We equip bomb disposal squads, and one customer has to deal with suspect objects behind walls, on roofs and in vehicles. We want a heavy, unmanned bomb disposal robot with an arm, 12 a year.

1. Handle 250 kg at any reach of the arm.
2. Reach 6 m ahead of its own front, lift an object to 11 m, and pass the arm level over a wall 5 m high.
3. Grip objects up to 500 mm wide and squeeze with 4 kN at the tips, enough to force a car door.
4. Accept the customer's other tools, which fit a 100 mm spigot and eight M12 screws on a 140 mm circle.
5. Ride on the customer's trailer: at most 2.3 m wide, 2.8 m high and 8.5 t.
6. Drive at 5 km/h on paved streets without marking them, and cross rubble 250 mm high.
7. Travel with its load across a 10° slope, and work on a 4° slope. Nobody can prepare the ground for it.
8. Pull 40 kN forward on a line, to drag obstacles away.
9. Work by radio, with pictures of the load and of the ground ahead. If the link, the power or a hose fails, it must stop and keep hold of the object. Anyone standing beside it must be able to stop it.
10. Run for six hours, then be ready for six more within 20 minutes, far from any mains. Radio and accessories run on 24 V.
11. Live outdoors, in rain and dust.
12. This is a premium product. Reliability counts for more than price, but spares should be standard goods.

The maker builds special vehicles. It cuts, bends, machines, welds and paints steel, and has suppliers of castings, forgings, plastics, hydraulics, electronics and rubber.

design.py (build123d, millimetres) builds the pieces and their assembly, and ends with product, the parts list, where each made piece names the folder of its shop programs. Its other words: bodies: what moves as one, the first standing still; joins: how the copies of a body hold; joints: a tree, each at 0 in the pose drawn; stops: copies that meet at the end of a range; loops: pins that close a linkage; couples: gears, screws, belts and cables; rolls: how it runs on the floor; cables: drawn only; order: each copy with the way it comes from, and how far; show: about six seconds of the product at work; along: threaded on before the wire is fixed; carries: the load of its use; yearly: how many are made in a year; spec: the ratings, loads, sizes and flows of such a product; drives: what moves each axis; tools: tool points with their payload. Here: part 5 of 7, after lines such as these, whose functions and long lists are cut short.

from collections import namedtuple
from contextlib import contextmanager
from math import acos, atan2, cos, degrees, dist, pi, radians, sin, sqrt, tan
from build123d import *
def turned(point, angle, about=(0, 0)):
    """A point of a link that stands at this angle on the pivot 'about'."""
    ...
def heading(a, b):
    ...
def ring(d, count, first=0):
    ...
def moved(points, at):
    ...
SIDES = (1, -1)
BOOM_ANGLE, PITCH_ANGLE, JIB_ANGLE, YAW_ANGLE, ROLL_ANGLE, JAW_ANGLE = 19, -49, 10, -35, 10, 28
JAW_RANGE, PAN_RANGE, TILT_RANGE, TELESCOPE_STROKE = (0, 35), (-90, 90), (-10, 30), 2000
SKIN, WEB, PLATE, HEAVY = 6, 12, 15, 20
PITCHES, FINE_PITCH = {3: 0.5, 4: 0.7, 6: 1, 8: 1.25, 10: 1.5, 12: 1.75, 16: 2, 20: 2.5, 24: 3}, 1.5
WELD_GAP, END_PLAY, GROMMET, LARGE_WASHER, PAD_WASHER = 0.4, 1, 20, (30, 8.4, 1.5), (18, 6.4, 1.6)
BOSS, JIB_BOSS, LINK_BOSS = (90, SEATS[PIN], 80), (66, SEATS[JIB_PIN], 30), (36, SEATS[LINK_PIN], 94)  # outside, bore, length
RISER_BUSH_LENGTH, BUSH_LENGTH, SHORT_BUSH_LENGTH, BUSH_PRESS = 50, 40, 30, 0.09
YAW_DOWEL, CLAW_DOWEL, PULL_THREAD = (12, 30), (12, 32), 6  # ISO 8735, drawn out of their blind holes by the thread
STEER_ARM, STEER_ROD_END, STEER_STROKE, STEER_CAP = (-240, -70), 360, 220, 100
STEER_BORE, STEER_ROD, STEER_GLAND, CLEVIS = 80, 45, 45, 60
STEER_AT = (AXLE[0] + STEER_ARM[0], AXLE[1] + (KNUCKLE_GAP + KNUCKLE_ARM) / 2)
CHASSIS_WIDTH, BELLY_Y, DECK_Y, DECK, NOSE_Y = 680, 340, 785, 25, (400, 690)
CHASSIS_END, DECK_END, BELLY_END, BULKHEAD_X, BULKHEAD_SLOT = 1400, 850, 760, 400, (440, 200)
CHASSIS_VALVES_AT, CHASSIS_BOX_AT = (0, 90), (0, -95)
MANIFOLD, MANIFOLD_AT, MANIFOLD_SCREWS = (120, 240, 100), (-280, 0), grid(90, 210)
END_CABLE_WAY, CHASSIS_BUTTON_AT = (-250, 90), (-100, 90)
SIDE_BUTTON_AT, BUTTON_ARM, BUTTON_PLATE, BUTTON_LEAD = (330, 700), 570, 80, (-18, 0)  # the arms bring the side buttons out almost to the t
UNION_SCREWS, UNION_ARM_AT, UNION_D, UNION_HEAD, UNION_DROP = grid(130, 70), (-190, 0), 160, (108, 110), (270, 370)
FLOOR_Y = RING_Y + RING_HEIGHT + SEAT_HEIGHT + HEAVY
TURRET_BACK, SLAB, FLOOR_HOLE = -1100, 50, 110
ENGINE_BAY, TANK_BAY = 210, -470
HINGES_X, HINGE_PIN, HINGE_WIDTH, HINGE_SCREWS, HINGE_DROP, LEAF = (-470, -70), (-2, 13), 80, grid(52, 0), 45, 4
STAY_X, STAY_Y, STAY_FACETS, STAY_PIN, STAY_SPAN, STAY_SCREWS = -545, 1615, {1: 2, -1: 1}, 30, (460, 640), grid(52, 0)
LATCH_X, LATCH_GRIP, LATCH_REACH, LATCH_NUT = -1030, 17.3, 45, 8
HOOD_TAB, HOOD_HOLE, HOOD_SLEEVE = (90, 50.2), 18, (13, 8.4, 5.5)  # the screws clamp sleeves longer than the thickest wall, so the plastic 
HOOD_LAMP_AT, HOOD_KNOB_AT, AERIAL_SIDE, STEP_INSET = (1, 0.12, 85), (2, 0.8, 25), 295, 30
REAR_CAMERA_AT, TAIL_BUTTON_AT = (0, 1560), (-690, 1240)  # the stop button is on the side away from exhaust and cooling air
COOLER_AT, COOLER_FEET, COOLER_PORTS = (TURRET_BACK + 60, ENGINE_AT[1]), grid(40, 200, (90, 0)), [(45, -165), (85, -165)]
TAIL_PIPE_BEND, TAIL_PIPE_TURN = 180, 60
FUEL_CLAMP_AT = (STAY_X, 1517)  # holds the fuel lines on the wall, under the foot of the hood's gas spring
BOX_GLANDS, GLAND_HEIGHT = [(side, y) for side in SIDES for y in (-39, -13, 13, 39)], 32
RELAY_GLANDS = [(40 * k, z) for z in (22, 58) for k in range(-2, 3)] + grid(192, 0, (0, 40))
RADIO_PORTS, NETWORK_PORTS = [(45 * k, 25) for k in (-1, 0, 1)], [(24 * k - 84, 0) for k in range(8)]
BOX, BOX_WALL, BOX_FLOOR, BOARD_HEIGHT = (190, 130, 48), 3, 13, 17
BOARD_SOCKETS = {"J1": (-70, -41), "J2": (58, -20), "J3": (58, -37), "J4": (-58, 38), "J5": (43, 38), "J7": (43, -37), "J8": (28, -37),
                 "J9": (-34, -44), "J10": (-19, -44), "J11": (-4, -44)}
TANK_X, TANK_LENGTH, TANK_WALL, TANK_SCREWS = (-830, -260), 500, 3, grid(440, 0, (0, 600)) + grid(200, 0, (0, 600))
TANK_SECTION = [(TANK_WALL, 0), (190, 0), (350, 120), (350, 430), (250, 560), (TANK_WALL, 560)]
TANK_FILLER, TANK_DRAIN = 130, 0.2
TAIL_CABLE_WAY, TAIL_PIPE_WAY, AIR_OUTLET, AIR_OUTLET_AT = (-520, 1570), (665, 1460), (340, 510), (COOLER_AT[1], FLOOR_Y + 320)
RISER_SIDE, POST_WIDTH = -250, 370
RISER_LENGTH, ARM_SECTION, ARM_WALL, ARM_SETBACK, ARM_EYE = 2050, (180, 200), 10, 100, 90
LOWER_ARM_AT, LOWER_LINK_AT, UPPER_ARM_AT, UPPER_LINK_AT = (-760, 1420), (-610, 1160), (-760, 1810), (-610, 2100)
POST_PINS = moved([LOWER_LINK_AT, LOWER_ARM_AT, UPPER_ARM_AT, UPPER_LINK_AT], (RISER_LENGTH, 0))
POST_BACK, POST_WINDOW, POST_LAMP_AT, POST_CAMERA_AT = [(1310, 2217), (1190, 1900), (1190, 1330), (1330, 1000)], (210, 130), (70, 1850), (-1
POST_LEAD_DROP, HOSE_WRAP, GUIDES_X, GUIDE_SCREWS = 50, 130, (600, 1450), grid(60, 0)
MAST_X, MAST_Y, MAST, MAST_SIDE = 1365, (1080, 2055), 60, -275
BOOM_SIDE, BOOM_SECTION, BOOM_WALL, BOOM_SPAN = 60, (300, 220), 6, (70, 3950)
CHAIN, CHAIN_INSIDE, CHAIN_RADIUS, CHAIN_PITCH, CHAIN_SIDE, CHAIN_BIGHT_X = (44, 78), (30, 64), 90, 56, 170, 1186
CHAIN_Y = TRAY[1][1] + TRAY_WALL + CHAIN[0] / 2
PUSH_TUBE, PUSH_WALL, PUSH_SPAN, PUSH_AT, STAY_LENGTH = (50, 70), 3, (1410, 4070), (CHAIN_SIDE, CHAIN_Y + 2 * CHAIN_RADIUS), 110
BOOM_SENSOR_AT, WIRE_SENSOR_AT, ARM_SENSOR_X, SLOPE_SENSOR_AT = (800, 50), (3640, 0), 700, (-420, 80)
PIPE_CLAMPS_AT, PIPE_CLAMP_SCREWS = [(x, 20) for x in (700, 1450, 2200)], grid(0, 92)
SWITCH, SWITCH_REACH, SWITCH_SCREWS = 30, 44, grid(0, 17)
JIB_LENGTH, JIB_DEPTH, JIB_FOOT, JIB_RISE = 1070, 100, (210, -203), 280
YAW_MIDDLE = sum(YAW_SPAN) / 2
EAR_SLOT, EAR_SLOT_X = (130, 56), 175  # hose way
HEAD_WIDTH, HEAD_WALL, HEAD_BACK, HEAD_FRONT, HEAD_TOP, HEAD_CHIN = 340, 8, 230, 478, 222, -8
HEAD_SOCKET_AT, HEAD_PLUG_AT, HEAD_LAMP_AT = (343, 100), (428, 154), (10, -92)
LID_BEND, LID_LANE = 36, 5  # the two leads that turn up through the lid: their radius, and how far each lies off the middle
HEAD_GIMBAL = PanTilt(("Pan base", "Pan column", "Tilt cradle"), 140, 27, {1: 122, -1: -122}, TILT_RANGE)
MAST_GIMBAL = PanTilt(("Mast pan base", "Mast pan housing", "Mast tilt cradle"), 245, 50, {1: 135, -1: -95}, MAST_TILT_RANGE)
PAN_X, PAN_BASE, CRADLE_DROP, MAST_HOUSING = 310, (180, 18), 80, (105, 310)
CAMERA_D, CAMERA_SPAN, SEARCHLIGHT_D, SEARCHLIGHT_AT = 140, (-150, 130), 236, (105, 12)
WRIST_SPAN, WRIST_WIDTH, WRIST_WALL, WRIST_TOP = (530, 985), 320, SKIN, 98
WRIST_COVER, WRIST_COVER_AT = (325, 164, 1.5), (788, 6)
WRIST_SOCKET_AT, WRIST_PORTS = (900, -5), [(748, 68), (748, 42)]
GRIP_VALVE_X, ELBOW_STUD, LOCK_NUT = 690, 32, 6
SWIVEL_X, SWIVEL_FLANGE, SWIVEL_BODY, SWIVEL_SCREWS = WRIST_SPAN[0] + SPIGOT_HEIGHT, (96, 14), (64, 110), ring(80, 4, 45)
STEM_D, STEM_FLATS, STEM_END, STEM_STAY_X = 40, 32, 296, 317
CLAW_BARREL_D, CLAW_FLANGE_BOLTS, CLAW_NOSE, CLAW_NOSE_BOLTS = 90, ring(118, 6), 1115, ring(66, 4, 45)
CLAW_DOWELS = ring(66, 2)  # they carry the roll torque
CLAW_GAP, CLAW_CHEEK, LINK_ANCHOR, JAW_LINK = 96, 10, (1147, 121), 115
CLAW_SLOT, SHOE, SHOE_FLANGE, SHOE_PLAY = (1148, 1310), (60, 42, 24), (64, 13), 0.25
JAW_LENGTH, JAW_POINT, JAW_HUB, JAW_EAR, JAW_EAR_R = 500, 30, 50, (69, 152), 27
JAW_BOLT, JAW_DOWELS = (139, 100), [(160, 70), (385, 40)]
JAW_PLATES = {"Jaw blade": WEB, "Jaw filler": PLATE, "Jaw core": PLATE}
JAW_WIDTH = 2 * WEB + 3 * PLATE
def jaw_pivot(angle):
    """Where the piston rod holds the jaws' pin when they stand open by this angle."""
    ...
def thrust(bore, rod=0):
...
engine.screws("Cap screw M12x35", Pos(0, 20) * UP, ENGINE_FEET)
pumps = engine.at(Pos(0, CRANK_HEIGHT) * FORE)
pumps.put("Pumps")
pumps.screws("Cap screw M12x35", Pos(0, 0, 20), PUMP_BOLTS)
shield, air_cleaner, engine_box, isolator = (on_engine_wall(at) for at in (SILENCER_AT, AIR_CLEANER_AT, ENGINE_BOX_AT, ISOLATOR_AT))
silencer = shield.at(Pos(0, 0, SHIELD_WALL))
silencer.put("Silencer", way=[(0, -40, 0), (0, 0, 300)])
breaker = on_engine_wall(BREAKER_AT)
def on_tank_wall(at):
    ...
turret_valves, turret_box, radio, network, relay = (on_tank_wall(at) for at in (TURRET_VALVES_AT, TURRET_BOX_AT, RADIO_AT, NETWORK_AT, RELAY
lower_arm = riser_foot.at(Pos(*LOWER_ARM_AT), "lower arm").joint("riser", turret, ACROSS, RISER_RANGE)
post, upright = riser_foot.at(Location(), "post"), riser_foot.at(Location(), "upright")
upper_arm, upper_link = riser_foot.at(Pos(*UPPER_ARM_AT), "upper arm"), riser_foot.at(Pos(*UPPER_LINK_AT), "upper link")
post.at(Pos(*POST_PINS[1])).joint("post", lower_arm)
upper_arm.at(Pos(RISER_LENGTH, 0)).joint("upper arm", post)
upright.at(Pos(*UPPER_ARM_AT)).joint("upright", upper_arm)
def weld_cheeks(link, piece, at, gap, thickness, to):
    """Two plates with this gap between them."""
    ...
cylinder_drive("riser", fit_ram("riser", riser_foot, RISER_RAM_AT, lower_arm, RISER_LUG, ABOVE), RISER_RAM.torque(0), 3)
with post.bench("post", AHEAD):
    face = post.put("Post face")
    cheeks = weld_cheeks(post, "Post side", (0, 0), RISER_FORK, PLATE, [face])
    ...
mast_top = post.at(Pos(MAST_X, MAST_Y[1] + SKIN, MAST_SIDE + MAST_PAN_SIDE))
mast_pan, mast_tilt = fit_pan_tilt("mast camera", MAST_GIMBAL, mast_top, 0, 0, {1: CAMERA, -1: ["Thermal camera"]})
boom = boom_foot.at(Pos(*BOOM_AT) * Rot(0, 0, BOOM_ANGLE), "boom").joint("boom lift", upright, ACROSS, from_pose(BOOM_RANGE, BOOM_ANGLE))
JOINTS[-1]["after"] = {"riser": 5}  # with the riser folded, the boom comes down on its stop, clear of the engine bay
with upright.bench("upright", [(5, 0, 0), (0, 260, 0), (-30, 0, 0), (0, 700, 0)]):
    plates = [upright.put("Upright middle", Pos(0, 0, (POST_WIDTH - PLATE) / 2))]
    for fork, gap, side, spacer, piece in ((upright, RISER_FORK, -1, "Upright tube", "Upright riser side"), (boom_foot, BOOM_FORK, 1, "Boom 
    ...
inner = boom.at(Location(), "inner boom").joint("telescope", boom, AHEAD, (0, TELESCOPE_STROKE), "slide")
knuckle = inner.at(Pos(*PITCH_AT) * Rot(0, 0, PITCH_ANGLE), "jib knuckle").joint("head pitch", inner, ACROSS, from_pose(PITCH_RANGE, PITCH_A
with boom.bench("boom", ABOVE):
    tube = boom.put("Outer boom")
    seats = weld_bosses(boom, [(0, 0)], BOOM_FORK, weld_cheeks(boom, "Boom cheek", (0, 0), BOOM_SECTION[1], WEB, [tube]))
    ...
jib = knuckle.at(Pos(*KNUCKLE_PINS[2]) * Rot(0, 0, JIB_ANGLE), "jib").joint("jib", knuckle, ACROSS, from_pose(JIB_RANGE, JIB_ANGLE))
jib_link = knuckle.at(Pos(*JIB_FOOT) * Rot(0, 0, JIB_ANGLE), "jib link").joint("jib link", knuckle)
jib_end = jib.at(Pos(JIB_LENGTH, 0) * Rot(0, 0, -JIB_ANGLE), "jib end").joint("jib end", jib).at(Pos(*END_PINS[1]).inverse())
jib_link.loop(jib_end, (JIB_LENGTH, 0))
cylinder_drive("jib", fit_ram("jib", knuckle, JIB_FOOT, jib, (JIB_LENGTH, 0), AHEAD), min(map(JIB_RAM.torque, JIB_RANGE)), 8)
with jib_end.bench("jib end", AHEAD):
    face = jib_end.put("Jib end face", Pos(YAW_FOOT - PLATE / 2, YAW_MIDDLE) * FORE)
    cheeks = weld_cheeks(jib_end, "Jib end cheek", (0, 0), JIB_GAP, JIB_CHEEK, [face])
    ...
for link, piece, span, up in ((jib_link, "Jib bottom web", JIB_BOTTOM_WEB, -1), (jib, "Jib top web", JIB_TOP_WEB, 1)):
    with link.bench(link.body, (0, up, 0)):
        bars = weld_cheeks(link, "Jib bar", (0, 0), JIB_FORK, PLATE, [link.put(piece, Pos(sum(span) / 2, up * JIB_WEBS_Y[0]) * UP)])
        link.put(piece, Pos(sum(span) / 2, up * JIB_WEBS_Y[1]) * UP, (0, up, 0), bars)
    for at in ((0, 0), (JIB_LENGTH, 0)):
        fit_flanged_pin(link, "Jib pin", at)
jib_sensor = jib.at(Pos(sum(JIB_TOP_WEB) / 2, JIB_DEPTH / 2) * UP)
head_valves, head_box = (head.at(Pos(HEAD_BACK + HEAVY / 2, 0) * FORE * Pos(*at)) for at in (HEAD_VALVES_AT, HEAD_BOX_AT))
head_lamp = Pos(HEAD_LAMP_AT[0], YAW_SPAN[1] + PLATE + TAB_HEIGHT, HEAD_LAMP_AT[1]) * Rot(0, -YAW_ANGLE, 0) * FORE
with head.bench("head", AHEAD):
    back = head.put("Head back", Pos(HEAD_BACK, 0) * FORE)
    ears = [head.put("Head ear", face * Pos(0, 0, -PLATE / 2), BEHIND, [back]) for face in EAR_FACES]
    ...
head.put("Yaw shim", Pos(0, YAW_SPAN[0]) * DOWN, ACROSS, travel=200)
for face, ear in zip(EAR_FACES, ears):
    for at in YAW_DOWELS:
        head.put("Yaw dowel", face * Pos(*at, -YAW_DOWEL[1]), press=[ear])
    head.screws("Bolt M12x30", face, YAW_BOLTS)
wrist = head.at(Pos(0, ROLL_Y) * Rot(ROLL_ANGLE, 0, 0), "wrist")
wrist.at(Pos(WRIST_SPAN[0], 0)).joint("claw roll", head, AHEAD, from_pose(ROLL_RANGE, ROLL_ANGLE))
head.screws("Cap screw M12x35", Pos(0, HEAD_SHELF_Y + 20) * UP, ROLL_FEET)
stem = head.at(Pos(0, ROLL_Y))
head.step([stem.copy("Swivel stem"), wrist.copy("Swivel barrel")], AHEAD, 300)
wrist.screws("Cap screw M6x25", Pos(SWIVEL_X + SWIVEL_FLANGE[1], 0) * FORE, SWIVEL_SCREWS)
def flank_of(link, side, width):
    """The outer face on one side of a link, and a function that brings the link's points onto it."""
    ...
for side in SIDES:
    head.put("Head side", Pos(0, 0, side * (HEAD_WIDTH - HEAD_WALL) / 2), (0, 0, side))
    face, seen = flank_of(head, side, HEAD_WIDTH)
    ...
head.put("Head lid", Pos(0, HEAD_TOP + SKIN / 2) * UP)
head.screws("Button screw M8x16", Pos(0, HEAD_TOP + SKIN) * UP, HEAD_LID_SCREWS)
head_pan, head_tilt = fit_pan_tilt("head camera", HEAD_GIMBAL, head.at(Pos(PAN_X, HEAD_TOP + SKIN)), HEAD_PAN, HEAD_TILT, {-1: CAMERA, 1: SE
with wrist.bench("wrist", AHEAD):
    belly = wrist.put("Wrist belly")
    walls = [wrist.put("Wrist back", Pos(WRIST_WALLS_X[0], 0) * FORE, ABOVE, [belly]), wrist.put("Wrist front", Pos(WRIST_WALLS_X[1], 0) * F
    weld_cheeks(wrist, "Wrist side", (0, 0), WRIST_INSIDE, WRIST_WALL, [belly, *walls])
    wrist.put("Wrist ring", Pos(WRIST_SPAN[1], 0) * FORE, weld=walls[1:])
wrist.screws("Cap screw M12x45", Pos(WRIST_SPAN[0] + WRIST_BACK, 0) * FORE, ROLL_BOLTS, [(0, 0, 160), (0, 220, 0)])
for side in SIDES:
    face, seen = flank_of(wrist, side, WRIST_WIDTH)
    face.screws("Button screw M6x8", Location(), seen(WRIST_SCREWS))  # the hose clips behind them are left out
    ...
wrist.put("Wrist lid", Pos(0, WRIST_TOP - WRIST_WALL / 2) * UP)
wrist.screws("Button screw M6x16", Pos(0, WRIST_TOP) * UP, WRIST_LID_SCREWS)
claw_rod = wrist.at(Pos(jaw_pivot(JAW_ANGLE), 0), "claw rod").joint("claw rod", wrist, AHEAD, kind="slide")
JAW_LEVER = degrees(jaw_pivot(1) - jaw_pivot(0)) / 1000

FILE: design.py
with wrist.bench("claw cylinder", AHEAD):
    cylinder_drive("jaws", wrist.step([wrist.copy("Claw barrel"), claw_rod.copy("Claw rod")], AHEAD), thrust(63, 36) * JAW_LEVER, 9)
    wrist.put("Accumulator", Pos(CLAW_TAIL, 0) * AFT)
wrist.screws("Cap screw M10x35", Pos(WRIST_SPAN[1] + 14, 0) * FORE, CLAW_FLANGE_BOLTS)
with wrist.bench("claw body", AHEAD):
    claw_base = wrist.put("Claw base", Pos(CLAW_NOSE + PLATE / 2, 0) * FORE)
    weld_cheeks(wrist, "Claw cheek", (0, 0), CLAW_GAP, CLAW_CHEEK, [claw_base])
for at in CLAW_DOWELS:
    wrist.put("Claw dowel", Pos(CLAW_NOSE + PLATE, 0) * FORE * Pos(*at, -CLAW_DOWEL[1]), press=[claw_base])
wrist.screws("Cap screw M10x35", Pos(CLAW_NOSE + PLATE, 0) * FORE, CLAW_NOSE_BOLTS)
for side, name in zip(SIDES, ("upper", "lower")):
    half = wrist.at(outward(side))
    jaw = claw_rod.at(outward(side) * Rot(0, 0, JAW_ANGLE), f"{name} jaw")
    jaw.joint("jaws" if side > 0 else jaw.body, claw_rod, ACROSS, from_pose(JAW_RANGE, JAW_ANGLE) if side > 0 else None)
    ear = turned(JAW_EAR, JAW_ANGLE, (jaw_pivot(JAW_ANGLE), 0))
    tie = half.at(Pos(*LINK_ANCHOR) * Rot(0, 0, heading(LINK_ANCHOR, ear)), f"{name} jaw link")
    tie.joint(tie.body, wrist).loop(jaw, (JAW_LINK, 0))
    with tie.bench(tie.body, ABOVE):
        sleeve = tie.put("Link boss", Pos(0, 0, LINK_BOSS[2] / 2))
        weld_cheeks(tie, "Jaw link", (0, 0), LINK_BOSS[2] - 2 * WEB, WEB, [sleeve])
        press_bushes([(flank_of(tie, end, LINK_BOSS[2])[0], sleeve) for end in SIDES], "Bush 20", SHORT_BUSH_LENGTH)
    fit_flanged_pin(half, "Anchor pin", LINK_ANCHOR, -side)
    with jaw.bench(jaw.body, AHEAD):
        z, plates, flank = -JAW_WIDTH / 2, [], ["Jaw blade", "Jaw filler"][::side]
        for piece in [*flank, "Jaw core", *flank[::-1]]:
            plates.append(jaw.put(piece, Pos(0, 0, z + JAW_PLATES[piece] / 2)))
            if piece == "Jaw blade":
                jaw.put("Bush 30", Pos(0, 0, z), press=plates[-1:])
            z += JAW_PLATES[piece]
        for at in JAW_DOWELS:
            jaw.put("Dowel", Pos(*at, -35), press=plates)
        for end, pair in zip(SIDES, (plates[-2:], plates[:2])):
            jaw.put("Bush 20", Pos(*JAW_EAR, end * (JAW_WIDTH / 2 - SHORT_BUSH_LENGTH)) * outward(end), press=pair)
        jaw.put("Button screw M10x80", Pos(*JAW_BOLT, -side * JAW_WIDTH / 2) * outward(-side))
        jaw.put("Nut M10", Pos(*JAW_BOLT, side * JAW_WIDTH / 2) * outward(side))
    fit_flanged_pin(tie, "Ear pin", (JAW_LINK, 0), -side)
upper_jaw = claw_rod.at(Rot(0, 0, JAW_ANGLE), "upper jaw")
for side in SIDES:
    upper_jaw.put("Thrust washer", outward(side) * Pos(0, 0, JAW_WIDTH / 2 - WEB - 2.8), [turned((600, 0), -JAW_ANGLE)])
    claw_rod.put("Guide shoe", outward(side) * Pos(0, 0, JAW_WIDTH / 2 + SHOE_PLAY), AHEAD)
fit_flanged_pin(claw_rod, "Jaw pin", (0, 0))

# Tanks
for name, x in zip(("fuel tank", "oil tank"), TANK_X):
    with on_tank_wall((x, FLOOR_Y)).bench(name, [(-45, 0, 0), (0, 0, 700)]) as tank:
        plate = tank.put("Tank back", Pos(0, 0, TANK_WALL / 2))
        shell = tank.put("Tank shell", AFT, ACROSS, [plate])
        for side in SIDES:
            tank.put("Tank end", Pos(side * (TANK_LENGTH + TANK_WALL) / 2, 0) * AFT, (side, 0, 0), [plate, shell])
        tank.put("Tank head", Pos(0, TANK_SECTION[-1][1], TANK_FILLER) * UP, weld=[shell])
        tank.put("Tank drain", AFT * facet(*TANK_SECTION[1:3], TANK_DRAIN).location, weld=[shell])
    tank.screws("Cap screw M6x10", Pos(0, 0, TANK_WALL), TANK_SCREWS)
fit_on_foot(on_tank_wall(FUEL_CLAMP_AT), "Pipe clamp", PIPE_CLAMP_SCREWS)

# Hoods: each swings up on two hinges and a gas spring, and is latched behind the tab at its tail
STOPS = [{"joint": "telescope", "at": at, "between": ["Telescope barrel-1", "Telescope rod-1"]} for at in (0, TELESCOPE_STROKE)]
hood_lamp = turret.at(hood_face(1, *HOOD_LAMP_AT).location * Rot(0, 0, 90), "engine hood")
for side, (bay, rim, wall) in HOODS.items():
    lid = turret.at(Location(), f"{bay.lower()} hood")
    section, edge = Rot(0, -90 * side, 0), (side * rim, hinge_height(wall))
    for x in HINGES_X:
        hinge = Pos(x, 0) * section * Pos(*edge)
        turret.step([turret.copy("Hinge leaf", hinge), lid.copy("Hinge flap", hinge)], ABOVE)
        turret.screws("Cap screw M6x10", hinge * Pos(-LEAF, -HINGE_DROP) * AFT, HINGE_SCREWS)
    foot = turret.at(Pos(STAY_X, STAY_Y, rim + side * SKIN) * outward(side) * Rot(0, 0, 90))
    shoulder = hood_flank(side, STAY_FACETS[side], STAY_X).offset(-wall)
    top = shoulder.offset(-STAY_PIN).origin
    pivot, base, eye = moved([HINGE_PIN], edge)[0], (edge[0] + SKIN + STAY_PIN, STAY_Y), (side * top.Z, top.Y)
    near, far = dist(pivot, base), dist(pivot, eye)
    swing = degrees(acos((near ** 2 + far ** 2 - STAY_SPAN[1] ** 2) / (2 * near * far))) + heading(pivot, base) - heading(pivot, eye)
    stay_plane = Pos(STAY_X, 0) * section
    lid.at(stay_plane * Pos(*pivot)).joint(lid.body, turret, ACROSS, (0, swing))
    hood_joint = JOINTS[-1]
    barrel, rod = strut(f"{bay.lower()} stay", lid.at(stay_plane), eye, turret.at(stay_plane), base)
    stay = [barrel.copy("Stay barrel"), rod.copy("Stay rod")]
    turret.step([foot.copy("Stay bracket"), *stay, lid.copy("Stay bracket", shoulder.location * outward(-1))], (0, 0, side))
    screw_from_behind(foot, SKIN, STAY_SCREWS)
    hood_joint.update(holds_by=stay, after={f"{bay.lower()} latch": 90})
    with lid.bench(lid.body, [(30, 0, 0), (0, 0, side * 750)]):
        shell = lid.put(f"{bay} hood")
        if side > 0:
            fit_on_stud(hood_lamp, LAMP, wall, washer=True)
            fit_on_stud(lid.at(hood_face(side, *HOOD_KNOB_AT).location), ["Hood knob"], wall, washer=True)
        lock = lid.at(hood_flank(side, 1, LATCH_X).location * Rot(0, 0, 90 * side))
        handle = lock.at(Location(), f"{bay.lower()} latch").joint(f"{bay.lower()} latch", lid)
        JOINTS[-1]["holds_by"] = lock.step([lock.copy("Latch housing"), handle.copy("Latch handle")], ACROSS)
        lock.put("Latch nut", Pos(0, 0, -wall) * outward(-1))
        handle.put("Latch cam", Pos(0, 0, -LATCH_GRIP) * outward(-1))
        handle.put("Cap screw M6x10", Pos(0, 0, -LATCH_GRIP - LEAF) * outward(-1))
    for seat in hood_seats(side, wall):
        face = lid.at(seat.offset(HOOD_SLEEVE[2] - wall).location)
        face.put("Hood sleeve", Pos(0, 0, -HOOD_SLEEVE[2]))
        face.put("Washer 8")
        face.put("Button screw M8x20", Pos(0, 0, LARGE_WASHER[2]))
    STOPS += [{"joint": lid.body, "at": 0, "between": [shell, STRIKES[side]]}, {"joint": lid.body, "at": swing, "between": stay}]



CABLES = []


def cable(d, *legs, finish="black rubber"):
    """A line through points; each leg is a link, then points in its frame."""
    stops = [(link.body, Vector(link.point(*point))) for link, *points in legs for point in points]
    runs = [b - a for (_, a), (_, b) in zip(stops, stops[1:])]
    ways = [(a + b).normalized() for a, b in zip(runs[:1] + runs, runs + runs[-1:])]
    CABLES.append({"d": d, "finish": finish, "through": [[body, list(at), list(way)] for (body, at), way in zip(stops, ways)]})


def under_riser(x, y):
    """From the tank bay through both towers to the engine bay."""
    return [(x, y, TANK_BAY - 30), (x, y, RISER_SIDE), (x, y, ENGINE_BAY + 25)]


def gland(box, k, *sockets):
    """A cable's last stretch through its own gland, and its cores from there to the board's keyed sockets."""
    side, y = BOX_GLANDS[k]
    inside = (side * (BOX[0] / 2 - 8), y, GLAND_HEIGHT)
    for x, row in map(BOARD_SOCKETS.get, sockets):
        cable(4, (box, inside, (side * 74, y, GLAND_HEIGHT + 4), (x + side * 4, 0.9 * row, 40), (x, row, BOARD_HEIGHT + 12)))
    return box, inside, (side * (BOX[0] / 2 + 14), y, GLAND_HEIGHT), (side * (BOX[0] / 2 + 26), y, GLAND_HEIGHT)


def supply(box):
    """A harness's last stretch: its power cores run straight into the inlet, and its bus pairs go to their socket."""
    leg = gland(box, 4, "J2")
    cable(8, leg[:2], (box, (*BOARD_SOCKETS["J1"], GLAND_HEIGHT - 4)))
    return leg


def backward(*legs):
    return [(link, *points[::-1]) for link, *points in legs[::-1]]


def fuse_way(k):
    x, z = RELAY_GLANDS[k]
    return relay, (x, -75, z), (x, -105, z), (x + 50, -170, z + 10)


def radio_port(k):
    x, z = RADIO_PORTS[k]
    return radio, (x, 75, z), (x, 92, z + 8)


def network_port(k):
    x, y = NETWORK_PORTS[k]
    return network, (x, y, 57), (x, y, 90)


def port(name, ram, lane):
    """The last stretch of a hose, into the holding valve on a cylinder."""
    x, y = ram.valve + 40 + 20 * lane, -(ram.radius + ram.valve_top) / 2
    return BARRELS[name].at(Rot(ram.roll, 0, 0)), (x, y - 8, -52), (x, y, -24)


def up_riser(lane):
    """From the tank bay to the top of the upright, in two rows of six. They lie round the pivots, and so need their full length only when folded."""
    y, z = 18 * (lane // 2) - 45, -138 - 18 * (lane % 2)
    x, rise, far = 205 - y, 1060 + 18 * (lane % 2), (RISER_LENGTH, 0)

    def about(pivot, side, *angles):
        return [(*turned((HOSE_WRAP + side * y, 0), angle, pivot), z) for angle in angles]

    return [(turret, (x, rise, TANK_BAY - 30), (x, rise, TANK_BAY + 46)),
            (riser_foot, (x - 50, rise + 30, z), (x - 110, rise + 65, z), (-300, 1280 - y, z), (-580, 1290 - y, z), *about(LOWER_ARM_AT, 1, 270, 215, 165)),
            (lower_arm, *about((0, 0), 1, 90), (180, 95 + y, z), *[(x, y, z) for x in (450, 560, 700, 1150)]),
            (lower_arm, (1400, y, z), (1600, y, z), (1870, y - 95, z)), (lower_arm, *about(far, -1, 270)),
            (post, *about(POST_PINS[1], -1, 345)), (post, *about(POST_PINS[2], -1, 15)),
            (upper_arm, *about(far, -1, 90), (1870, 95 - y, z), *[(x, -y, z) for x in (1600, 1400, 700, 500, 300)]),
            (upright, *about(UPPER_ARM_AT, -1, 55)), (upright, (-760 - y, 2100, z), (-775 - y, 2200, z), (-790 - y, 2280, z + 15), (-850 - y, 2380, z + 150))]


def along_boom(lane):
    """Clamped to the boom's side, where oil runs in steel pipe; round into the drag chain at the tray's end, and on through the push tube."""
    y, z, flank = PIPE_CLAMPS_AT[0][1] + lane, CHAIN_SIDE + lane, BOOM_SECTION[1] / 2 + 8
    bight = [(*turned((CHAIN_RADIUS, 0), -90 - 45 * k, (CHAIN_BIGHT_X, CHAIN_Y + CHAIN_RADIUS)), z) for k in range(5)]
    return [(boom, (70 + lane, 240, -120), (300 + lane, 200, 20), (380 + lane, 150, 150), (520, y + 10, 140), *[(x, y, flank) for x in (660, 720, 2180, 2240)]),
            (boom, (2380 + lane, -42, (z + flank) / 2), *[(x, CHAIN_Y, z) for x in (2290, 2240, CHAIN_BIGHT_X + 40)], *bight),
            (inner, (PUSH_SPAN[0] - 180, PUSH_AT[1], z), (PUSH_SPAN[1] - 20, PUSH_AT[1], z), (PUSH_SPAN[1] + 20, PUSH_AT[1], z))]


def over_yaw(x, z):
    """A loop across the yaw axis, where its length does not change, and down through the upper ear."""
    return [(jib_end, (-195 + z, 50, 126 + x), (-160 + z / 2, 160 + x, 105 + x), (0, 215 + x, z)), (head, (130 + x, 185 + x, z), (EAR_SLOT_X + x, 100, z), (EAR_SLOT_X + x, 40, z))]


def through_lid(side):
    """From one side of the head, ahead of its control box, and in a wide bend up into the pan base."""
    bend = [turned((LID_BEND, 0), angle, (HEAD_TOP - SKIN, LID_BEND + LID_LANE)) for angle in (180, 225, 270)]
    return [(300, HEAD_TOP - SKIN - LID_BEND, side * 135), *[(PAN_X, y, side * z) for y, z in bend], (PAN_X, HEAD_TOP + SKIN, side * LID_LANE)]


def slip_ring(angle):
    """A lead's ends on the union: on its head in the turret, and under the slip ring in the chassis."""
    x, z = turned((32, 0), angle)
    top, bottom = FLOOR_Y + UNION_HEAD[1], FLOOR_Y - HEAVY - UNION_DROP[1]
    return (turret, (x, top, z), (1.3 * x, top + 45, 1.3 * z)), (chassis, (x, bottom, z), (x + 15, bottom - 45, z))


# Oil and fuel; all returning oil and the travel circuit's flushing oil go through the cooler
cable(32, (turret, (TANK_X[1] + 38, 1552, -606), (-20, 1575, -630), (50, 1400, -670), (70, 1130, -640), *under_riser(74, 1040), (25, 1045, 370), (10, 1124, 425)))
cable(22, (turret, (10, 1284, 425), (70, 1340, 440), (150, 1214, 380), *under_riser(102, 1036)[::-1], (105, 1130, -630), (110, 1270, -590), (110, 1285, -526)))
COOLER_IN, COOLER_OUT = [(cooler, (900, y, -180), (220, y, -178), (75, y, z)) for y, z in COOLER_PORTS]
cable(22, (turret, (140, 1305, -526), (138, 1285, -615), (130, 1120, -660), *under_riser(127, 1036), (80, 1010, 290), (-30, 1012, 262)), COOLER_IN)
cable(22, (turret, (TANK_X[1] + 30, 1555, -580), (-10, 1570, -570), (35, 1400, -590), (38, 1120, -580), *under_riser(40, 1040)[:2], (46, 1036, -80), (74, 1008, 0), (50, 1030, 150), (40, 1040, 235), (-20, 1052, 262)), COOLER_OUT)
cable(16, (pumps, (30, -80, 100), (60, -135, 100)), (cooler, (900, 45, -168)))
for k in (0, 1):
    cable(8, (turret, (TANK_X[0] + 38, 1548 + 10 * k, -606), (-730, 1541 + 9 * k, -570), (-670, 1539 + 9 * k, -496),
              *[(x, 1539 + 9 * k, TANK_BAY - 16) for x in (-610, STAY_X, -100, -40)], (5, 1539 + 9 * k, -488), (32 + 9 * k, 1505, -492), (24 + 9 * k, 1400, -505),
              (14 + 4 * k, 1120, -540 - 10 * k), *under_riser(36 + 10 * k, 1072)[:2], (40 + 10 * k, 1072, -75), (62 + 10 * k, 1080, 0), (36 + 10 * k, 1072, 230), (-300, 1144 + 14 * k, 232), (-490 - 30 * k, 1290, 320)))
cable(12, (standby, (190, 90, 0), (400, 90, 40)), (turret, (-60, 1084, 170), (-50, 1090, 250), (10, 1174, 377)))
cable(16, (standby, (190, 65, 20), (400, 65, 70)), (turret, (-80, 1066, 175), (-72, 1085, 260), (-50, 1080, 380), (-15, 1144, 425)))

# Exhaust, lagged under a stainless jacket and turned down behind the tail; intake and coolant
cable(60, (engine, (-170, 480, -115), (-110, 495, -115)), (silencer, (-265, -15, 90), (-205, 0, 90)), finish="stainless steel")
cable(60, (silencer, (120, 0, 185), (100, -5, 300), (-40, -50, 430)), (turret, *[(x, *TAIL_PIPE_WAY[::-1]) for x in (-300, -500, TURRET_BACK)]),
      (tail.at(Pos(*TAIL_PIPE_WAY) * AFT), *[turned((0, TAIL_PIPE_BEND), -TAIL_PIPE_TURN * k / 4, (0, -TAIL_PIPE_BEND)) for k in range(5)]), finish="stainless steel")
cable(44, (engine, (-170, 490, 115), (40, 470, 90)), (air_cleaner, (-260, 0, 110), (-175, 0, 100)))
cable(28, (engine, (-530, 500, 60), (-590, 545, 80), (-760, 565, 90)))
cable(28, (engine, (-540, 165, 75), (-600, 120, 90), (-760, 80, 150)))

# 24 V from the battery, through the isolator
PLUS, MINUS = (isolator, (-25, 0, 65), (-70, -10, 110), (-420, -35, 150)), (battery, (100, 220, -50), (60, 262, -50), (-130, 262, -60))
cable(16, (battery, (-100, 220, -50), (-70, 255, 10), (200, 250, 70)), (isolator, (25, -15, 110), (25, 0, 65)))
cable(14, PLUS, (turret, (60, 1254, 560), (-200, 1194, 630), (-340, 1189, 625), (-400, 1189, 600)))
cable(14, MINUS, (turret, (-120, 1214, 250), (-250, 1204, 300)))
cable(8, (engine, (-320, 400, 170), (-260, 330, 180), (-220, 250, 160)))
cable(14, PLUS, (turret, (100, 1140, 290), (-10, 1040, 230), (-40, 1030, 160), (-480, 1014, 150), (-570, 1054, 134)))
cable(16, (isolator, (-25, 0, 65), (-20, -15, 115)), (breaker, (20, 15, 110), (25, -10, 52)))
WINCH_PLUS = (breaker, (-25, -10, 52), (-65, 15, 105), (-200, 75, 140), (-420, 100, 130))
for k, (pole, winch_pole) in enumerate(((PLUS, WINCH_PLUS), (MINUS, MINUS))):
    cable(12, pole, (turret, (180, 1130, 280), *under_riser(150 + 14 * k, 1034)[::-1], (400, 1060, -570)), *backward(fuse_way(5 * k)))
    upper, lower = slip_ring(110 + 50 * k)
    cable(16, winch_pole, (turret, (100, 1150 + 20 * k, 290), (12 - 18 * k, 1096, 235), (10 - 18 * k, 1100, 170), (-15 * k, 1150, 100)), *backward(upper))
    cable(16, lower, (chassis, (150, 520, 18 * k - 60), (BULKHEAD_X, 600, 18 * k - 120), (900, 680, 18 * k - 200), *[(x, 635, 18 * k - 259) for x in (1340, 1420)], (1437, 647, 18 * k - 256)))

# Earth straps to the turret's floor, from battery, engine and emergency pump
LUG_MOUTH = (-85, 0, 12), (-52, 0, 9)
cable(14, MINUS[:2], (battery, (130, 262, -50), (196, 210, -45), (200, 70, -25)), (battery_earth, *LUG_MOUTH))
cable(14, (engine, (-20, 150, 95), (15, 125, 100), (5, 55, 105)), (engine_earth, *LUG_MOUTH))
cable(14, (standby, (20, 90, -65), (30, 75, -100), (60, 30, -88)), (standby_earth, *LUG_MOUTH))

# From the fuse box: radio and network switch, the stop buttons, and a harness to each control box
cable(6, fuse_way(1)[:3], (relay, (-130, -110, 40), (-140, 100, 40)), (radio, (-80, 30, 75)), *backward(radio_port(0)))
cable(6, fuse_way(6)[:3], (relay, (-125, -100, 85), (-135, 60, 50)), (network, (-130, -5, 25), (-105, 0, 22)))
cable(10, fuse_way(4)[:3], (relay, (140, -100, 26), (175, 100, 32)), *backward(supply(turret_box)))
cable(8, fuse_way(3), (turret, (300, 1040, -545), *under_riser(176, 1036), (200, 1220, 226), (310, 1480, 226)), *backward(supply(engine_box)))
upper, lower = slip_ring(0)
cable(10, fuse_way(9), (turret, (200, 1110, -570), *under_riser(86, 1072)[:2], (88, 1072, -50), (90, 1125, -5)), *backward(upper))
cable(10, lower, (chassis, (0, 480, 90), (-130, 455, 134), (-165, 410, 134)), *backward(supply(chassis_box)))


def from_tail(k):
    """Through the counterweight and over both tanks."""
    z, y = turned((14, 0), 90 * k, TAIL_CABLE_WAY)
    return [(tail, (z + 30, y, 25), (z, y, -20), (z, y, -240)), (turret, (-700, y - 12, z), (-400, y - 12, z), (-60, y + 40, z), (300, 1640, z - 40))]


cable(6, (tail.at(Pos(*TAIL_BUTTON_AT)), (0, 30, 20), (-10, 70, 12)), *from_tail(2), (relay, (170, 150, 95), (130, -90, 100)), *backward(fuse_way(7)[:3]))
upper, lower = slip_ring(-80)
cable(6, fuse_way(8), (turret, (240, 1100, -570), *under_riser(160, 1076)[:2], (150, 1080, -45), (70, 1130, -42)), *backward(upper))
cable(6, lower, (ENDS["rear"], (60, 500, 0), (BULKHEAD_X, 620, -130), (900, 690, -200)), (stern, *[(*END_CABLE_WAY, z) for z in (80, -5)]),
      (stern.at(Pos(*CHASSIS_BUTTON_AT)), (-110, 0, -28), (-34, 0, -25)))
# The chassis's other three stop buttons lie in series with that one, in the same two loops
for side, seat in zip(SIDES, side_buttons):
    cable(6, (chassis, (-60, 500, 0), (160, 575, 60 * side), (250, 640, 190 * side), *[(*SIDE_BUTTON_AT, z * side) for z in (260, 310)]),
          (seat, (0, 0, 20), (*BUTTON_LEAD, BUTTON_ARM - 70), (*BUTTON_LEAD, BUTTON_ARM + PLATE)))
cable(6, (chassis, (250, 640, -190), (BULKHEAD_X, 645, -150), (900, 720, -170), (1340, 655, -238), (1402, 656, -237), (1413, 682, -232), (1403, 708, -222), (1300, 735, -130)),
      (front_button, (70, -25, 20), (34, -10, 25)))
cable(5, (aerial, (-15, 0, 6), (-120, 0, 6)), (tail, (-200, 1742, -50), (-330, 1690, 8)), *from_tail(1), *backward(radio_port(2)))

# The stow switches, and the travel pump's full-stroke solenoid that they release; the telescope's switch has cores of its own in the head's harness
SWITCH_LEAD = [(SWITCH_REACH - 22, 0, SWITCH + z) for z in (10, 30)]
HARNESS_TEE = (inner, (PUSH_SPAN[1] + 45, PUSH_AT[1] + 30, CHAIN_SIDE), (PUSH_SPAN[1] + 20, PUSH_AT[1], CHAIN_SIDE + 6))
cable(5, (boom_switch, *SWITCH_LEAD, (-40, 0, 50), (-150, 0, 10), (-260, 0, 5), (-480, 0, 6)), (turret, (375, 1100, -2), (230, 1078, -5), (182, 1076, -50), *under_riser(180, 1076)[1::-1], (260, 1090, -560)), *backward(fuse_way(11)))
cable(5, (telescope_switch, *SWITCH_LEAD), (inner, (4020, 170, -105), (4040, 190, 0), (4060, 190, 100)), HARNESS_TEE)
cable(5, fuse_way(10), (turret, (250, 1080, -550), *under_riser(170, 1076), (120, 1130, 290), (-50, 1200, 325)), (pumps, (56, 10, 150)))

# The engine's box: pump coils, fuel solenoid and glow relay, starter, emergency pump, hood lamp, slope sensor
cable(6, gland(engine_box, 5, "J4"), (turret, (270, 1480, 226), (150, 1330, 240), (-60, 1200, 330)), (pumps, (56, -20, 120)))
cable(6, gland(engine_box, 6, "J4"), (turret, (262, 1490, 226), (150, 1370, 226), (-330, 1370, 250)), (engine, (-150, 400, -105)))
cable(5, gland(engine_box, 7, "J3"), (turret, (256, 1500, 236), (220, 1200, 224), (190, 1090, 222), (150, 1060, 170), (-100, 1000, 120)), (slope_sensor, (-120, 0, 20), (-42, 0, 12)))
cable(6, gland(engine_box, 0, "J5"), (turret, (625, 1450, 260), (560, 1290, 420), (60, 1270, 570), (-200, 1210, 634), (-340, 1205, 625), (-400, 1205, 596)))
cable(5, gland(engine_box, 1, "J5"), (turret, (630, 1450, 230), (560, 1290, 224), (230, 1130, 222), (180, 1085, 218), (120, 1050, 175), (-100, 1005, 165), (-480, 1000, 165), (-590, 1040, 132)))
cable(5, gland(engine_box, 3, "J5"), (turret, (570, 1642, 275), (400, 1662, 240), (0, 1725, 228)),
      (turret.at(Location(), "engine hood"), (0, 1740, 280), (300, 1692, 295), (575, 1635, 295), (765, 1450, 295), (765, 1220, 295)), (hood_lamp, (0, 0, -STUD)))

# Each camera has its own Ethernet lead to the network switch
cable(6, network_port(0), (radio, (-40, 0, 90), (0, 85, 70)), *backward(radio_port(1)))
cable(6, (tail, (0, REAR_CAMERA_AT[1] - 30, 20), (-20, REAR_CAMERA_AT[1] - 60, 12)), *from_tail(0), (network, (120, 80, 110)), *backward(network_port(7)))
VIDEO = [(network_port(k), (relay, (24 * k - 60, 0, 115), (110, -120, 120 - 7 * k))) for k in range(1, 7)]

# Slew and riser, and the hoses to and from the rotary union
cable(12, gland(turret_box, 0, "J4", "J5"), (turret_valves, (100, 150, 30), (88, 88, 25)))

for lane in SIDES:
    z = 7 * lane
    cable(12, (turret_valves, (0, 2 * z, 50), (z, -110, 110)), (turret, *under_riser(197 + z, 1036)[:2], (197 + z, 1040, -50), (330, 1224, 58 + z), (422, 1254, 58 + z)))
    cable(14, (turret_valves, (30, 2 * z, 50), (z + 60, -110, 100)), (turret, (128 + z, 1066, -500), (124 + z, 1060, -430), (60, 1030 - z, -390), (-300, 1005 - z, -400), (-380, 1010 - z, -365)),
          port("riser", RISER_RAM, lane))
    cable(10, (turret_valves, (55, 2 * z - 20, 50), (110 - z, -110, 80)), (turret, *under_riser(68 + z, 1074)[:2], (72 + z, 1068, -70), (105, 1045 + 2 * z, -10), (54, 1040 + 2 * z, 0)))
    cable(10, (chassis, (30 * lane, 730, -74), (45 * lane, 700, -130)), (chassis_valves, (85 * lane, 10, 150), (85 * lane, 0, 50)))
    cable(28, (pumps, (0, 105, 105 + 35 * lane), (70, 170, 110 + 35 * lane)),
          (turret, (-40 + 18 * lane, 1214, 290), (-25 + 18 * lane, 1070, 230), (20 * lane, 1045, 120), (20 * lane, 1040, 50)))
    cable(28, (chassis, (-74, 730, 30 * lane), (-190, 700, 34 * lane)), (manifold, (20, -30 * lane, 220), (20, -30 * lane, MANIFOLD[2])))
    cable(10, (chassis_valves, (-120, 16 * lane, 25)), (manifold, (MANIFOLD[0] / 2, CHASSIS_VALVES_AT[1] + 16 * lane, 25)))
cable(12, gland(chassis_box, 7, "J4", "J5"), (chassis, (-160, 385, 60), (-120, 380, 14), (-88, 377, -2)))
cable(5, gland(chassis_box, 6, "J4"), (manifold, (115, -110, 40), (70, -150, 50), (19, -150, 50)))
cable(5, gland(turret_box, 1, "J9"), (turret, (100, 1500, -540), (140, 1400, -620), (200, 1130, -600), *under_riser(190, 1076)[:2], (196, 1080, -40), (330, 1290, 50)), (slew_drive, (-29, 0, 355)))

for name, end in ENDS.items():
    ahead, k, socket = (1, 0, "J9") if name == "front" else (-1, 5, "J10")
    block_side, port_x, ports_y = -ahead * CHASSIS_VALVES_AT[1], ahead * MANIFOLD_AT[0] + 20, BELLY_Y + WEB + MANIFOLD[2]
    cable(5, gland(chassis_box, k, socket), (end, (180, 460, 110 * ahead), (BULKHEAD_X, 560, 0), (STEER_AT[0] - STEER_BORE / 2 - 7, STEER_AT[1], 0)))
    for side in SIDES:
        cable(22, (end, (port_x, ports_y, 90 * side), (port_x + 8, ports_y + 40, 92 * side), (port_x + 70, 530, 100 * side), (BULKHEAD_X, 540, 105 * side)),
              (end, (720, 640, 220 * side), (785, 648, 330 * side), (880, 670, 480 * side)),
              (KNUCKLES[name, side], (-130, 185, -20 * side), (-135, 120, 82 * side), (-100, 40, 82 * side), (-58, 20, 80 * side)))
        cable(10, (end, (120, 392, block_side + 8 * side), (165, 420, 0.8 * block_side + 8 * side), (215, 475, 6 * side), (290, 490, 6 * side), (BULKHEAD_X, 520, 40 * side), (STEER_AT[0] - STEER_CAP / 2, 580, 152 * side)))
for k, (side, lamp_tab, camera_tab) in enumerate(zip(SIDES, LAMP_TABS, CAMERA_TABS)):
    cable(6, gland(chassis_box, 1 + k, "J5"), (chassis, (250, 470, 90), (BULKHEAD_X, 620, 60 * side), (790, 662, 250 * side), (825, 660, 342 * side), (900, 700, 375 * side), (940, 790, 340 * side)),
          (chassis.at(lamp_tab), (-35 * side, -20, -15), (-35 * side, -10, 15)))
    upper, lower = slip_ring(40 * side)
    cable(6, *VIDEO[4 + k], (turret, (180, 1100, -560), *under_riser(96 + 8 * k, 1070)[:2], (98 + 8 * k, 1072, -50), (85, 1135, 20 * side)), *backward(upper))
    cable(6, lower, (chassis, (BULKHEAD_X, 600, 30 * side), (810, 655, 250 * side), (845, 652, 342 * side), (980, 650, 440 * side)),
          (chassis.at(camera_tab), (-20 * side, 22, -40), (-22 * side, 20, 4)))
cable(5, gland(chassis_box, 3, "J5"), (chassis, (250, 480, 0), (BULKHEAD_X, 618, -110), (900, 696, -190), (1340, 652, -250), (1420, 652, -250), (1432, 660, -250)))
cable(9, (chassis, (1500, 634, 40), (1575, 630, 50), (1650, 626, 55)), finish="steel")

# Up the riser: lift and telescope pairs, then pressure, return, harness and Ethernet to the head
OVER_ARM = (upright, (-660, 1900, -135), (-700, 1965, -70), (-700, 1965, 90), (-660, 1930, 145), (-560, 1815, 148), (-510, 1760, 170))
for lane, z in ((10, -14), (11, 14)):
    cable(12, (turret_valves, (-44, z, 50), (-10, -120, 95 + z)), *up_riser(lane)[:-1], (upright.at(Pos(z / 2, z / 2)), *OVER_ARM[1:]), port("lift", LIFT_RAM, z / 14))
    cable(12, (turret_valves, (-88, z, 50), (-40, -120, 95 + z)), *up_riser(lane - 2), (boom, (20, 210, -80 + z), (10, 120, z), (70, 55, z), (145, 50, z)))


def to_head(lane, place):
    return [*up_riser(lane), *along_boom(place), (knuckle, (80, -80 + place, 150)), (jib_link, (250, 140 + place, 100), (900, 140 + place, 100))]


for lane, side in zip((4, 5), SIDES):
    cable(16, (turret_valves, (-120, 20 * side, 25), (-170, -40, 45 + 10 * side), (-90, -170, 80)), *to_head(lane, 22 * side), *over_yaw(10, 40 * side),
          (head, (172, -40, 85 * side), (205, -85, 136 * side), (245, -85, 138 * side), (268, -85, 120 * side)))
cable(12, fuse_way(2), (turret, (330, 1070, -550)), *to_head(6, 6), *over_yaw(10, 20)[:1], (head, (110, 185, 70), (190, 112, 138), (245, 104, 146)), *backward(supply(head_box)))
cable(6, *VIDEO[3], *to_head(7, -6), *over_yaw(10, 6)[:1], (head, (115, 195, 60), (190, 126, 136), (245, 122, 146), *through_lid(1)))

# To the post: its harness, and the Ethernet leads of its three cameras
POST_SPLICE = (lower_arm, up_riser(3)[2][-1])
cable(10, gland(turret_box, 5, "J3", "J5"), (turret_box, (-150, -80, 60), (-130, -380, 90)), *up_riser(3)[:3])
for source, (x, z) in zip(([POST_SPLICE, up_riser(3)[3]], [*VIDEO[0], *up_riser(0)[:4]], [*VIDEO[1], *up_riser(1)[:4]]), moved(ring(7, 3), (MAST_X, MAST_SIDE))):
    cable(6, *source, (post, (1215, 1150, -165), (x - 80, 1020, z), (x, 1060, z), (x, 1120, z), (x, MAST_Y[1] - 20, z), (x, MAST_Y[1] + 12, z), (x, MAST_Y[1] + 22, z)), (mast_top, (0, 30, 92), (0, 20, 72)))
for d, source, (x, y) in ((5, [POST_SPLICE, *up_riser(3)[3:5]], POST_LAMP_AT), (6, [*VIDEO[2], *up_riser(2)[:5]], POST_CAMERA_AT)):
    cable(d, *source, (post, (1540, 1350, -158), (1574, y - 60, -140), (1574, y - 50, -x - 16)), (post_front, (x, y - 50, -16), (x, y - 50, 10), (x, y - 26, 20)))

# Sensors join the harness where it passes them; their tee plugs are left out
ARM_LEAD = (ARM_SENSOR_X - 42, 102, 0), (ARM_SENSOR_X - 60, 102, -60), (ARM_SENSOR_X + 50, 98, -116)
cable(5, (lower_arm, *ARM_LEAD), POST_SPLICE)
cable(5, (upper_arm, *ARM_LEAD, (900, -9, -132)))
cable(5, (boom_flank, (BOOM_SENSOR_AT[0] - 42, BOOM_SENSOR_AT[1], -12), (480, 130, -20)), (boom, (360, 175, -100), (306, 200, 20)))
cable(5, (boom_flank, (WIRE_SENSOR_AT[0] - 45, 0, -15), (3400, 110, -6), (900, 110, -6), (480, 130, -20)))
cable(1, (boom_flank, (WIRE_SENSOR_AT[0] + 60, 0, -35)), (inner, (PUSH_SPAN[1] - STAY_LENGTH, 0, -134)), finish="steel")
for x, y in GAUGE_PORTS:
    cable(5, (BARRELS["lift"], (x, y, 86), (x, y + 20, 105), (x, 50, 75), (x + 40, 85, -40)), *backward(OVER_ARM), (upper_arm, (300, -9, -125), (600, -9, -125), (900, -9, -132)))
for y, z in PITCH_GAUGE_PORTS:
    tip = PITCH_GAUGE_FACE.origin.X + 62
    cable(5, (BARRELS["pitch"], (tip, y, z), (tip + 25, y, z + 6)), (inner, (3560, -100, 60), (3650, -114, 62), (3860, -114, 62), (3920, -104, 62), (3980, -20, 62), (4050, 80, 63), (4095, 100, 64)),
          (inner, (4112, 170, 62), (4116, 192, 85), (4120, 165, 135)), HARNESS_TEE)
cable(5, (jib_sensor, (-42, 0, 12)), (jib, (380, 58, 40), (60, 62, 95)), (knuckle, (80, -74, 150)))
cable(5, (level_sensor, (-42, 0, 12), (-55, 8, 45)), (jib_end, over_yaw(10, 20)[0][1]))

# From the head's valves to the two actuators, through the swivel to the claw, and to the jib (DN6) and pitch (DN10) cylinders
STEM_PORT_X, SWIVEL_END = STEM_END + 8, SWIVEL_X + SWIVEL_BODY[1]
for lane in SIDES:
    cable(8, (head, (290, -60, 60 * lane), (312, -10, 118 * lane), (310, 60, 120 * lane), (345, 110, 100 * lane), (380, 135, 75 * lane)))
    cable(8, (head, (290, -70, 30 * lane), (322, -10, 128 * lane), (318, 55, 130 * lane), (306, 118, 85 * lane)), (stem, (STEM_PORT_X, 0, 45 * lane), (STEM_PORT_X, 0, STEM_FLATS / 2 * lane)))
    cable(8, (wrist, (590, 0, SWIVEL_BODY[0] / 2 * lane), (590, -10, 70 * lane), (590, -80, 65 * lane), (600, -120, 28 * lane), (635, -125, 22 * lane)))
    to_yaw, to_jib, to_pitch = ([(head, (265, y, 120 * lane), (248, y, 149 * lane), (195, y, 149 * lane), (150, -40, (z + 50) * lane)), *backward(*over_yaw(-10, z * lane))]
                                for y, z in ((-67, 6), (-80, 18), (-100, 34)))
    cable(8, *to_yaw, (jib_end, (-160, YAW_MIDDLE + 20 * lane, 120), (-80, YAW_MIDDLE + 20 * lane, 112), (-30, YAW_MIDDLE + 20 * lane, 112)))
    middle = JIB_FOOT[1] + JIB_RISE / 2 + 7 * lane
    cable(12, *to_jib, (jib_link, (900, 66 + 7 * lane, 108), (560, 60 + 7 * lane, 104), (200, 80 + 7 * lane, 104)), (knuckle, (JIB_FOOT[0], middle, 95), (JIB_FOOT[0] + 8, middle, 64)),
          (BARRELS["jib"], (JIB_RAM.valve - 90, 12 * lane, 54), (JIB_RAM.valve, 12 * lane, 53)))
    cable(16, *to_pitch, (jib_link, *[(x, 96 + 9 * lane, 118) for x in (900, 560, 200)]), (knuckle, (75, 75, 118 + 9 * lane)),
          (inner, (4350, 250, 60 + 14 * lane), (4170, 140, 8 + 30 * lane), *[(x, 110, 40 * lane) for x in (4080, 4000, 3600)]),
          (BARRELS["pitch"], (PITCH_RAM.valve + 125, PITCH_RAM.radius + 12, 40 * lane), (PITCH_RAM.valve + 85, PITCH_RAM.radius + 9, 12 * lane)))
for k, (x, y) in enumerate(WRIST_PORTS):
    flank = -WRIST_WIDTH / 2 - WRIST_COVER[2] - 14
    cable(8, (wrist, (735, -100, 20 - 40 * k), (745, -20, -40), (x, y, -90), (x, y, flank + 14 + ELBOW_STUD)))
    cable(11, (wrist, (x + 30, y, flank), (900, 38 - 10 * k, flank - 4), (1005, 20 - 10 * k, flank + 10), (1055, 50 - 8 * k, -95), (1085 - 10 * k, 96 - 8 * k, -35), (1094 - 14 * k, 64, 0)),
          finish="#e4e2da plastic")

# The head's valve coils, and the accessory sockets of each side in a row
cable(10, gland(head_box, 0, "J4", "J5"), (head, (292, 88, -138), (304, 50, -136), (304, 10, -132), (280, 14, -100), (265, 3, -88)))
for side, k, socket in ((1, 6, "J7"), (-1, 2, "J8")):
    tee = (head, (*HEAD_SOCKET_AT, side * (HEAD_WIDTH / 2 - 20)))
    cable(5, gland(head_box, k, socket), (head, (320, 125, side * 132)), tee)
    cable(5, tee, (head, (325, 135, side * 110)), (stem, (STEM_PORT_X, 42, side * 35), (STEM_PORT_X, 19, side * 7)))
    cable(5, (wrist, (SWIVEL_END, 0, side * 12), (740, 5, side * 35), (850, -5, side * 100), (*WRIST_SOCKET_AT, side * (WRIST_WIDTH / 2 - 19))))

# Position sensors of yaw, roll and claw; the claw's pair runs on from the roll sensor's plug through the swivel
cable(5, gland(head_box, 5, "J9"), (head, (262, 118, 148), (240, 114, 154), (190, 118, 150), (112, 190, 84)), *backward(over_yaw(10, 30)[0]),
      (jib_end, (-160, YAW_MIDDLE, 124), (-80, YAW_MIDDLE, 112), (-30, YAW_MIDDLE, 112)))
ROLL_SENSOR = (stem, (370, 38, 65))
cable(6, gland(head_box, 7, "J10", "J11"), (head, (305, 186, 138), (355, 188, 105)), ROLL_SENSOR)
cable(5, ROLL_SENSOR, (stem, (350, 58, 78), (312, 55, 25), (STEM_PORT_X, 38, 2), (STEM_PORT_X, STEM_D / 2, 0)))
cable(5, (wrist, (SWIVEL_END, 14, 0), (790, 52, 0), (CLAW_TAIL, 64, 0), (CLAW_TAIL + 20, CLAW_BARREL_D / 2, 0)))

# Pan and tilt heads, cameras and lamps
cable(8, gland(head_box, 3, "J3", "J5"), (head, *through_lid(-1)))
cable(5, gland(head_box, 1, "J5"), (head, (265, 120, -140), (245, 105, -138), (200, 105, -136)), (head.at(head_lamp), (20, -45, 60), (20, -28, 25)))
z = HEAD_GIMBAL.optics_z[1]
cable(14, (head_tilt, (CAMERA_SPAN[0], -40, -z), (-210, -60, -z - 20)), (head_pan, (-250, 28, -z), (-170, 28, -40), (-48, 40, 0)))
cable(6, (head_tilt, (-28, 12, z), (-80, 0, 80)), (head_pan, (-80, 90, 20), (-48, 80, 10)))
for side, back in zip(SIDES, (CAMERA_SPAN[0], -55)):
    z, cheek = MAST_GIMBAL.optics_z[side], side * (MAST_GIMBAL.flank + 4)
    cable(6, (mast_tilt, (back, 0, z), (back - 35, 0, (z + cheek) / 2), (back - 5, 0, cheek + 3 * side), (-34, 0, cheek)))


# ---------------------------------------------------------------- Parts list

def made(material, finish, names):
    return {name: {"folder": name.lower().replace(" ", "_"), "material": material, "finish": finish} for name in names.split(", ")}


def bought(name, finish, kg, threads=(), material="steel"):
    return {"bought": name, "finish": finish, "material": material, "grams": round(1000 * kg), "threads": list(threads)}


def threads(d, points, start, end, on=Plane.XY, male=False, pitch=None):
    return [{"male": male, "d": d, "pitch": pitch or PITCHES[d], "from": on.from_local_coords((*at, start)), "to": on.from_local_coords((*at, end))} for at in points]


def stud(d, length, pitch=None):
    return threads(d, [(0, 0)], 0, -length, male=True, pitch=pitch)


def pull_dowel(d, length):
    return bought(f"hardened pull dowel pin ISO 8735, {d} m6 x {length}, with M{PULL_THREAD} thread and air flat", "steel", 0.024)


def ram_parts(name, ram, barrel_kg, rod_kg, ports=()):
    title = f"hydraulic cylinder {ram.bore}/{ram.rod} x {ram.stroke}, {BAR} bar, with bushed eyes and counterbalance valve"
    return {f"{name} barrel": bought(title, BLACK, barrel_kg, ports), f"{name} rod": bought(title, "chrome", rod_kg)}


S355, BLACK, HEAD_PAINT = "structural steel S355", "#17191d paint", "#1b4262 paint"
STANDARDS = {"Bolt": "ISO4017", "Cap screw": "ISO4762", "Button screw": "ISO7380", "Nut": "ISO4032"}
WHEEL_UNIT = "foam-filled lug tyre 900 x 320 on an 18 inch rim"
HUB_UNIT = "two-speed hydraulic wheel motor 50/25 cm3 with planetary gearbox 30:1 and spring-applied brake"
RING_UNIT = "four-point ball slewing bearing 685, 102 teeth module 8"
UNION_UNIT = "five-way hydraulic rotary union 250 bar with slip ring: 2 x 150 A, 2 x 15 A, 4 x 2 A, CAN and two Ethernet channels"
SLEW_UNIT = "slew drive: hydraulic motor 32 cm3, brake, 4-20 mA absolute encoder, planetary gearbox 25:1, pinion of 17 teeth"
STEER_UNIT = f"through-rod hydraulic steering cylinder {STEER_BORE}/{STEER_ROD} x {STEER_STROKE} with bushed eyes, lock valves and 4-20 mA stroke sensor"
TELESCOPE_UNIT = f"hydraulic cylinder 63/45 x {TELESCOPE_STROKE}, fed through the rod, with counterbalance valve"
CHAIN_UNIT = f"energy chain, inside {CHAIN_INSIDE[0]} x {CHAIN_INSIDE[1]}, radius {CHAIN_RADIUS}, 28 links of {CHAIN_PITCH}, with steel end brackets and strain reliefs"
CLAW_UNIT = "flanged hydraulic cylinder 63/36 x 100 with built-in double pilot check valve, accumulator port and 4-20 mA stroke sensor"
YAW_UNIT = "helical hydraulic rotary actuator 180 degrees 5900 N m, bore 170, with counterbalance valve and 4-20 mA angle sensor"
ROLL_UNIT = "helical hydraulic rotary actuator 360 degrees 1500 N m, hollow shaft, with counterbalance valve and 4-20 mA angle sensor"
SWIVEL_UNIT = "two-way hydraulic rotary union 250 bar with a long stem and a slip ring of 6 x 2 A"
PAN_UNIT = "pan and tilt servo actuator 24 V 40 W with worm gears, encoders and two Ethernet ways through it"
MAST_UNIT = "tall side-mount pan and tilt servo actuator 24 V 40 W with worm gears, encoders and two Ethernet ways through both axes"
CAMERA_UNIT, DRIVING_UNIT = "PoE zoom camera 12 W in a tubular housing with sun shield", "PoE wide-angle camera 3 W"
SEARCHLIGHT_UNIT, LAMP_UNIT = "searchlight 24 V 35 W", "oval LED work lamp 24 V 18 W"
FAIRLEAD_UNIT = "roller fairlead with rope hook"
HINGE_UNIT, LATCH_UNIT = "steel hood hinge 80 with two weld nuts", "T-handle cam latch with a detent at each quarter turn"
STAY_UNIT = f"friction-stop gas strut 22/10 x {STAY_SPAN[1] - STAY_SPAN[0]}, filled to balance its hood, with both brackets"

PIECES = {
    **made(S355, BLACK, "Belly, Bulkhead, Chassis side, Deck, Deck seat, Steering shelf, Chassis end, Chassis slope, Axle pad, Gusset, Axle clamp, Lamp tab, Winch cradle, Winch cheek, Button arm, Button plate"),
    **made(S355, BLACK, "Axle beam, Axle yoke, Axle cap, Axle stop, Axle spacer, Knuckle disc, Knuckle arm, Steering arm, Kingpin boss, Riser boss, Fork boss, Boss, Jib boss, Link boss"),
    **made(S355, BLACK, "Turret floor, Turret seat, Turret back, Tower, Boom stop, Engine bay wall, Tank bay wall, Hood tab"),
    **made("mild steel S235", BLACK, "Counterweight slab, Counterweight step, Counterweight tail, Tank back, Tank shell, Tank end, Hose tray, Pinion guard, Chassis hatch"),
    **made("ASA", "#14171c plastic", "Engine hood, Tank hood"),
    **made(S355, BLACK, "Riser tube, Arm cheek, Lower crank, Upper crank, Ram lug, Link bar, Link web, Timing plate, Timing web"),
    **made(S355, BLACK, "Post face, Post side, Post visor, Mast, Mast stay, Mast shelf, Upright back, Upright middle, Upright riser side, Upright boom side, Upright tube, Boom fork tube"),
    **made(S355, BLACK, "Outer boom, Boom cheek, Boom collar, Boom saddle, Boom rest, Boom rest foot, Inner boom, Inner boom end, Nose cheek, Nose doubler, Push tube, Push tube stay, Chain pad"),
    **made("acetal (POM)", "white plastic", "Rear pad, Mouth pad"),
    **made("phosphor bronze", "bronze", "Guide shoe"),
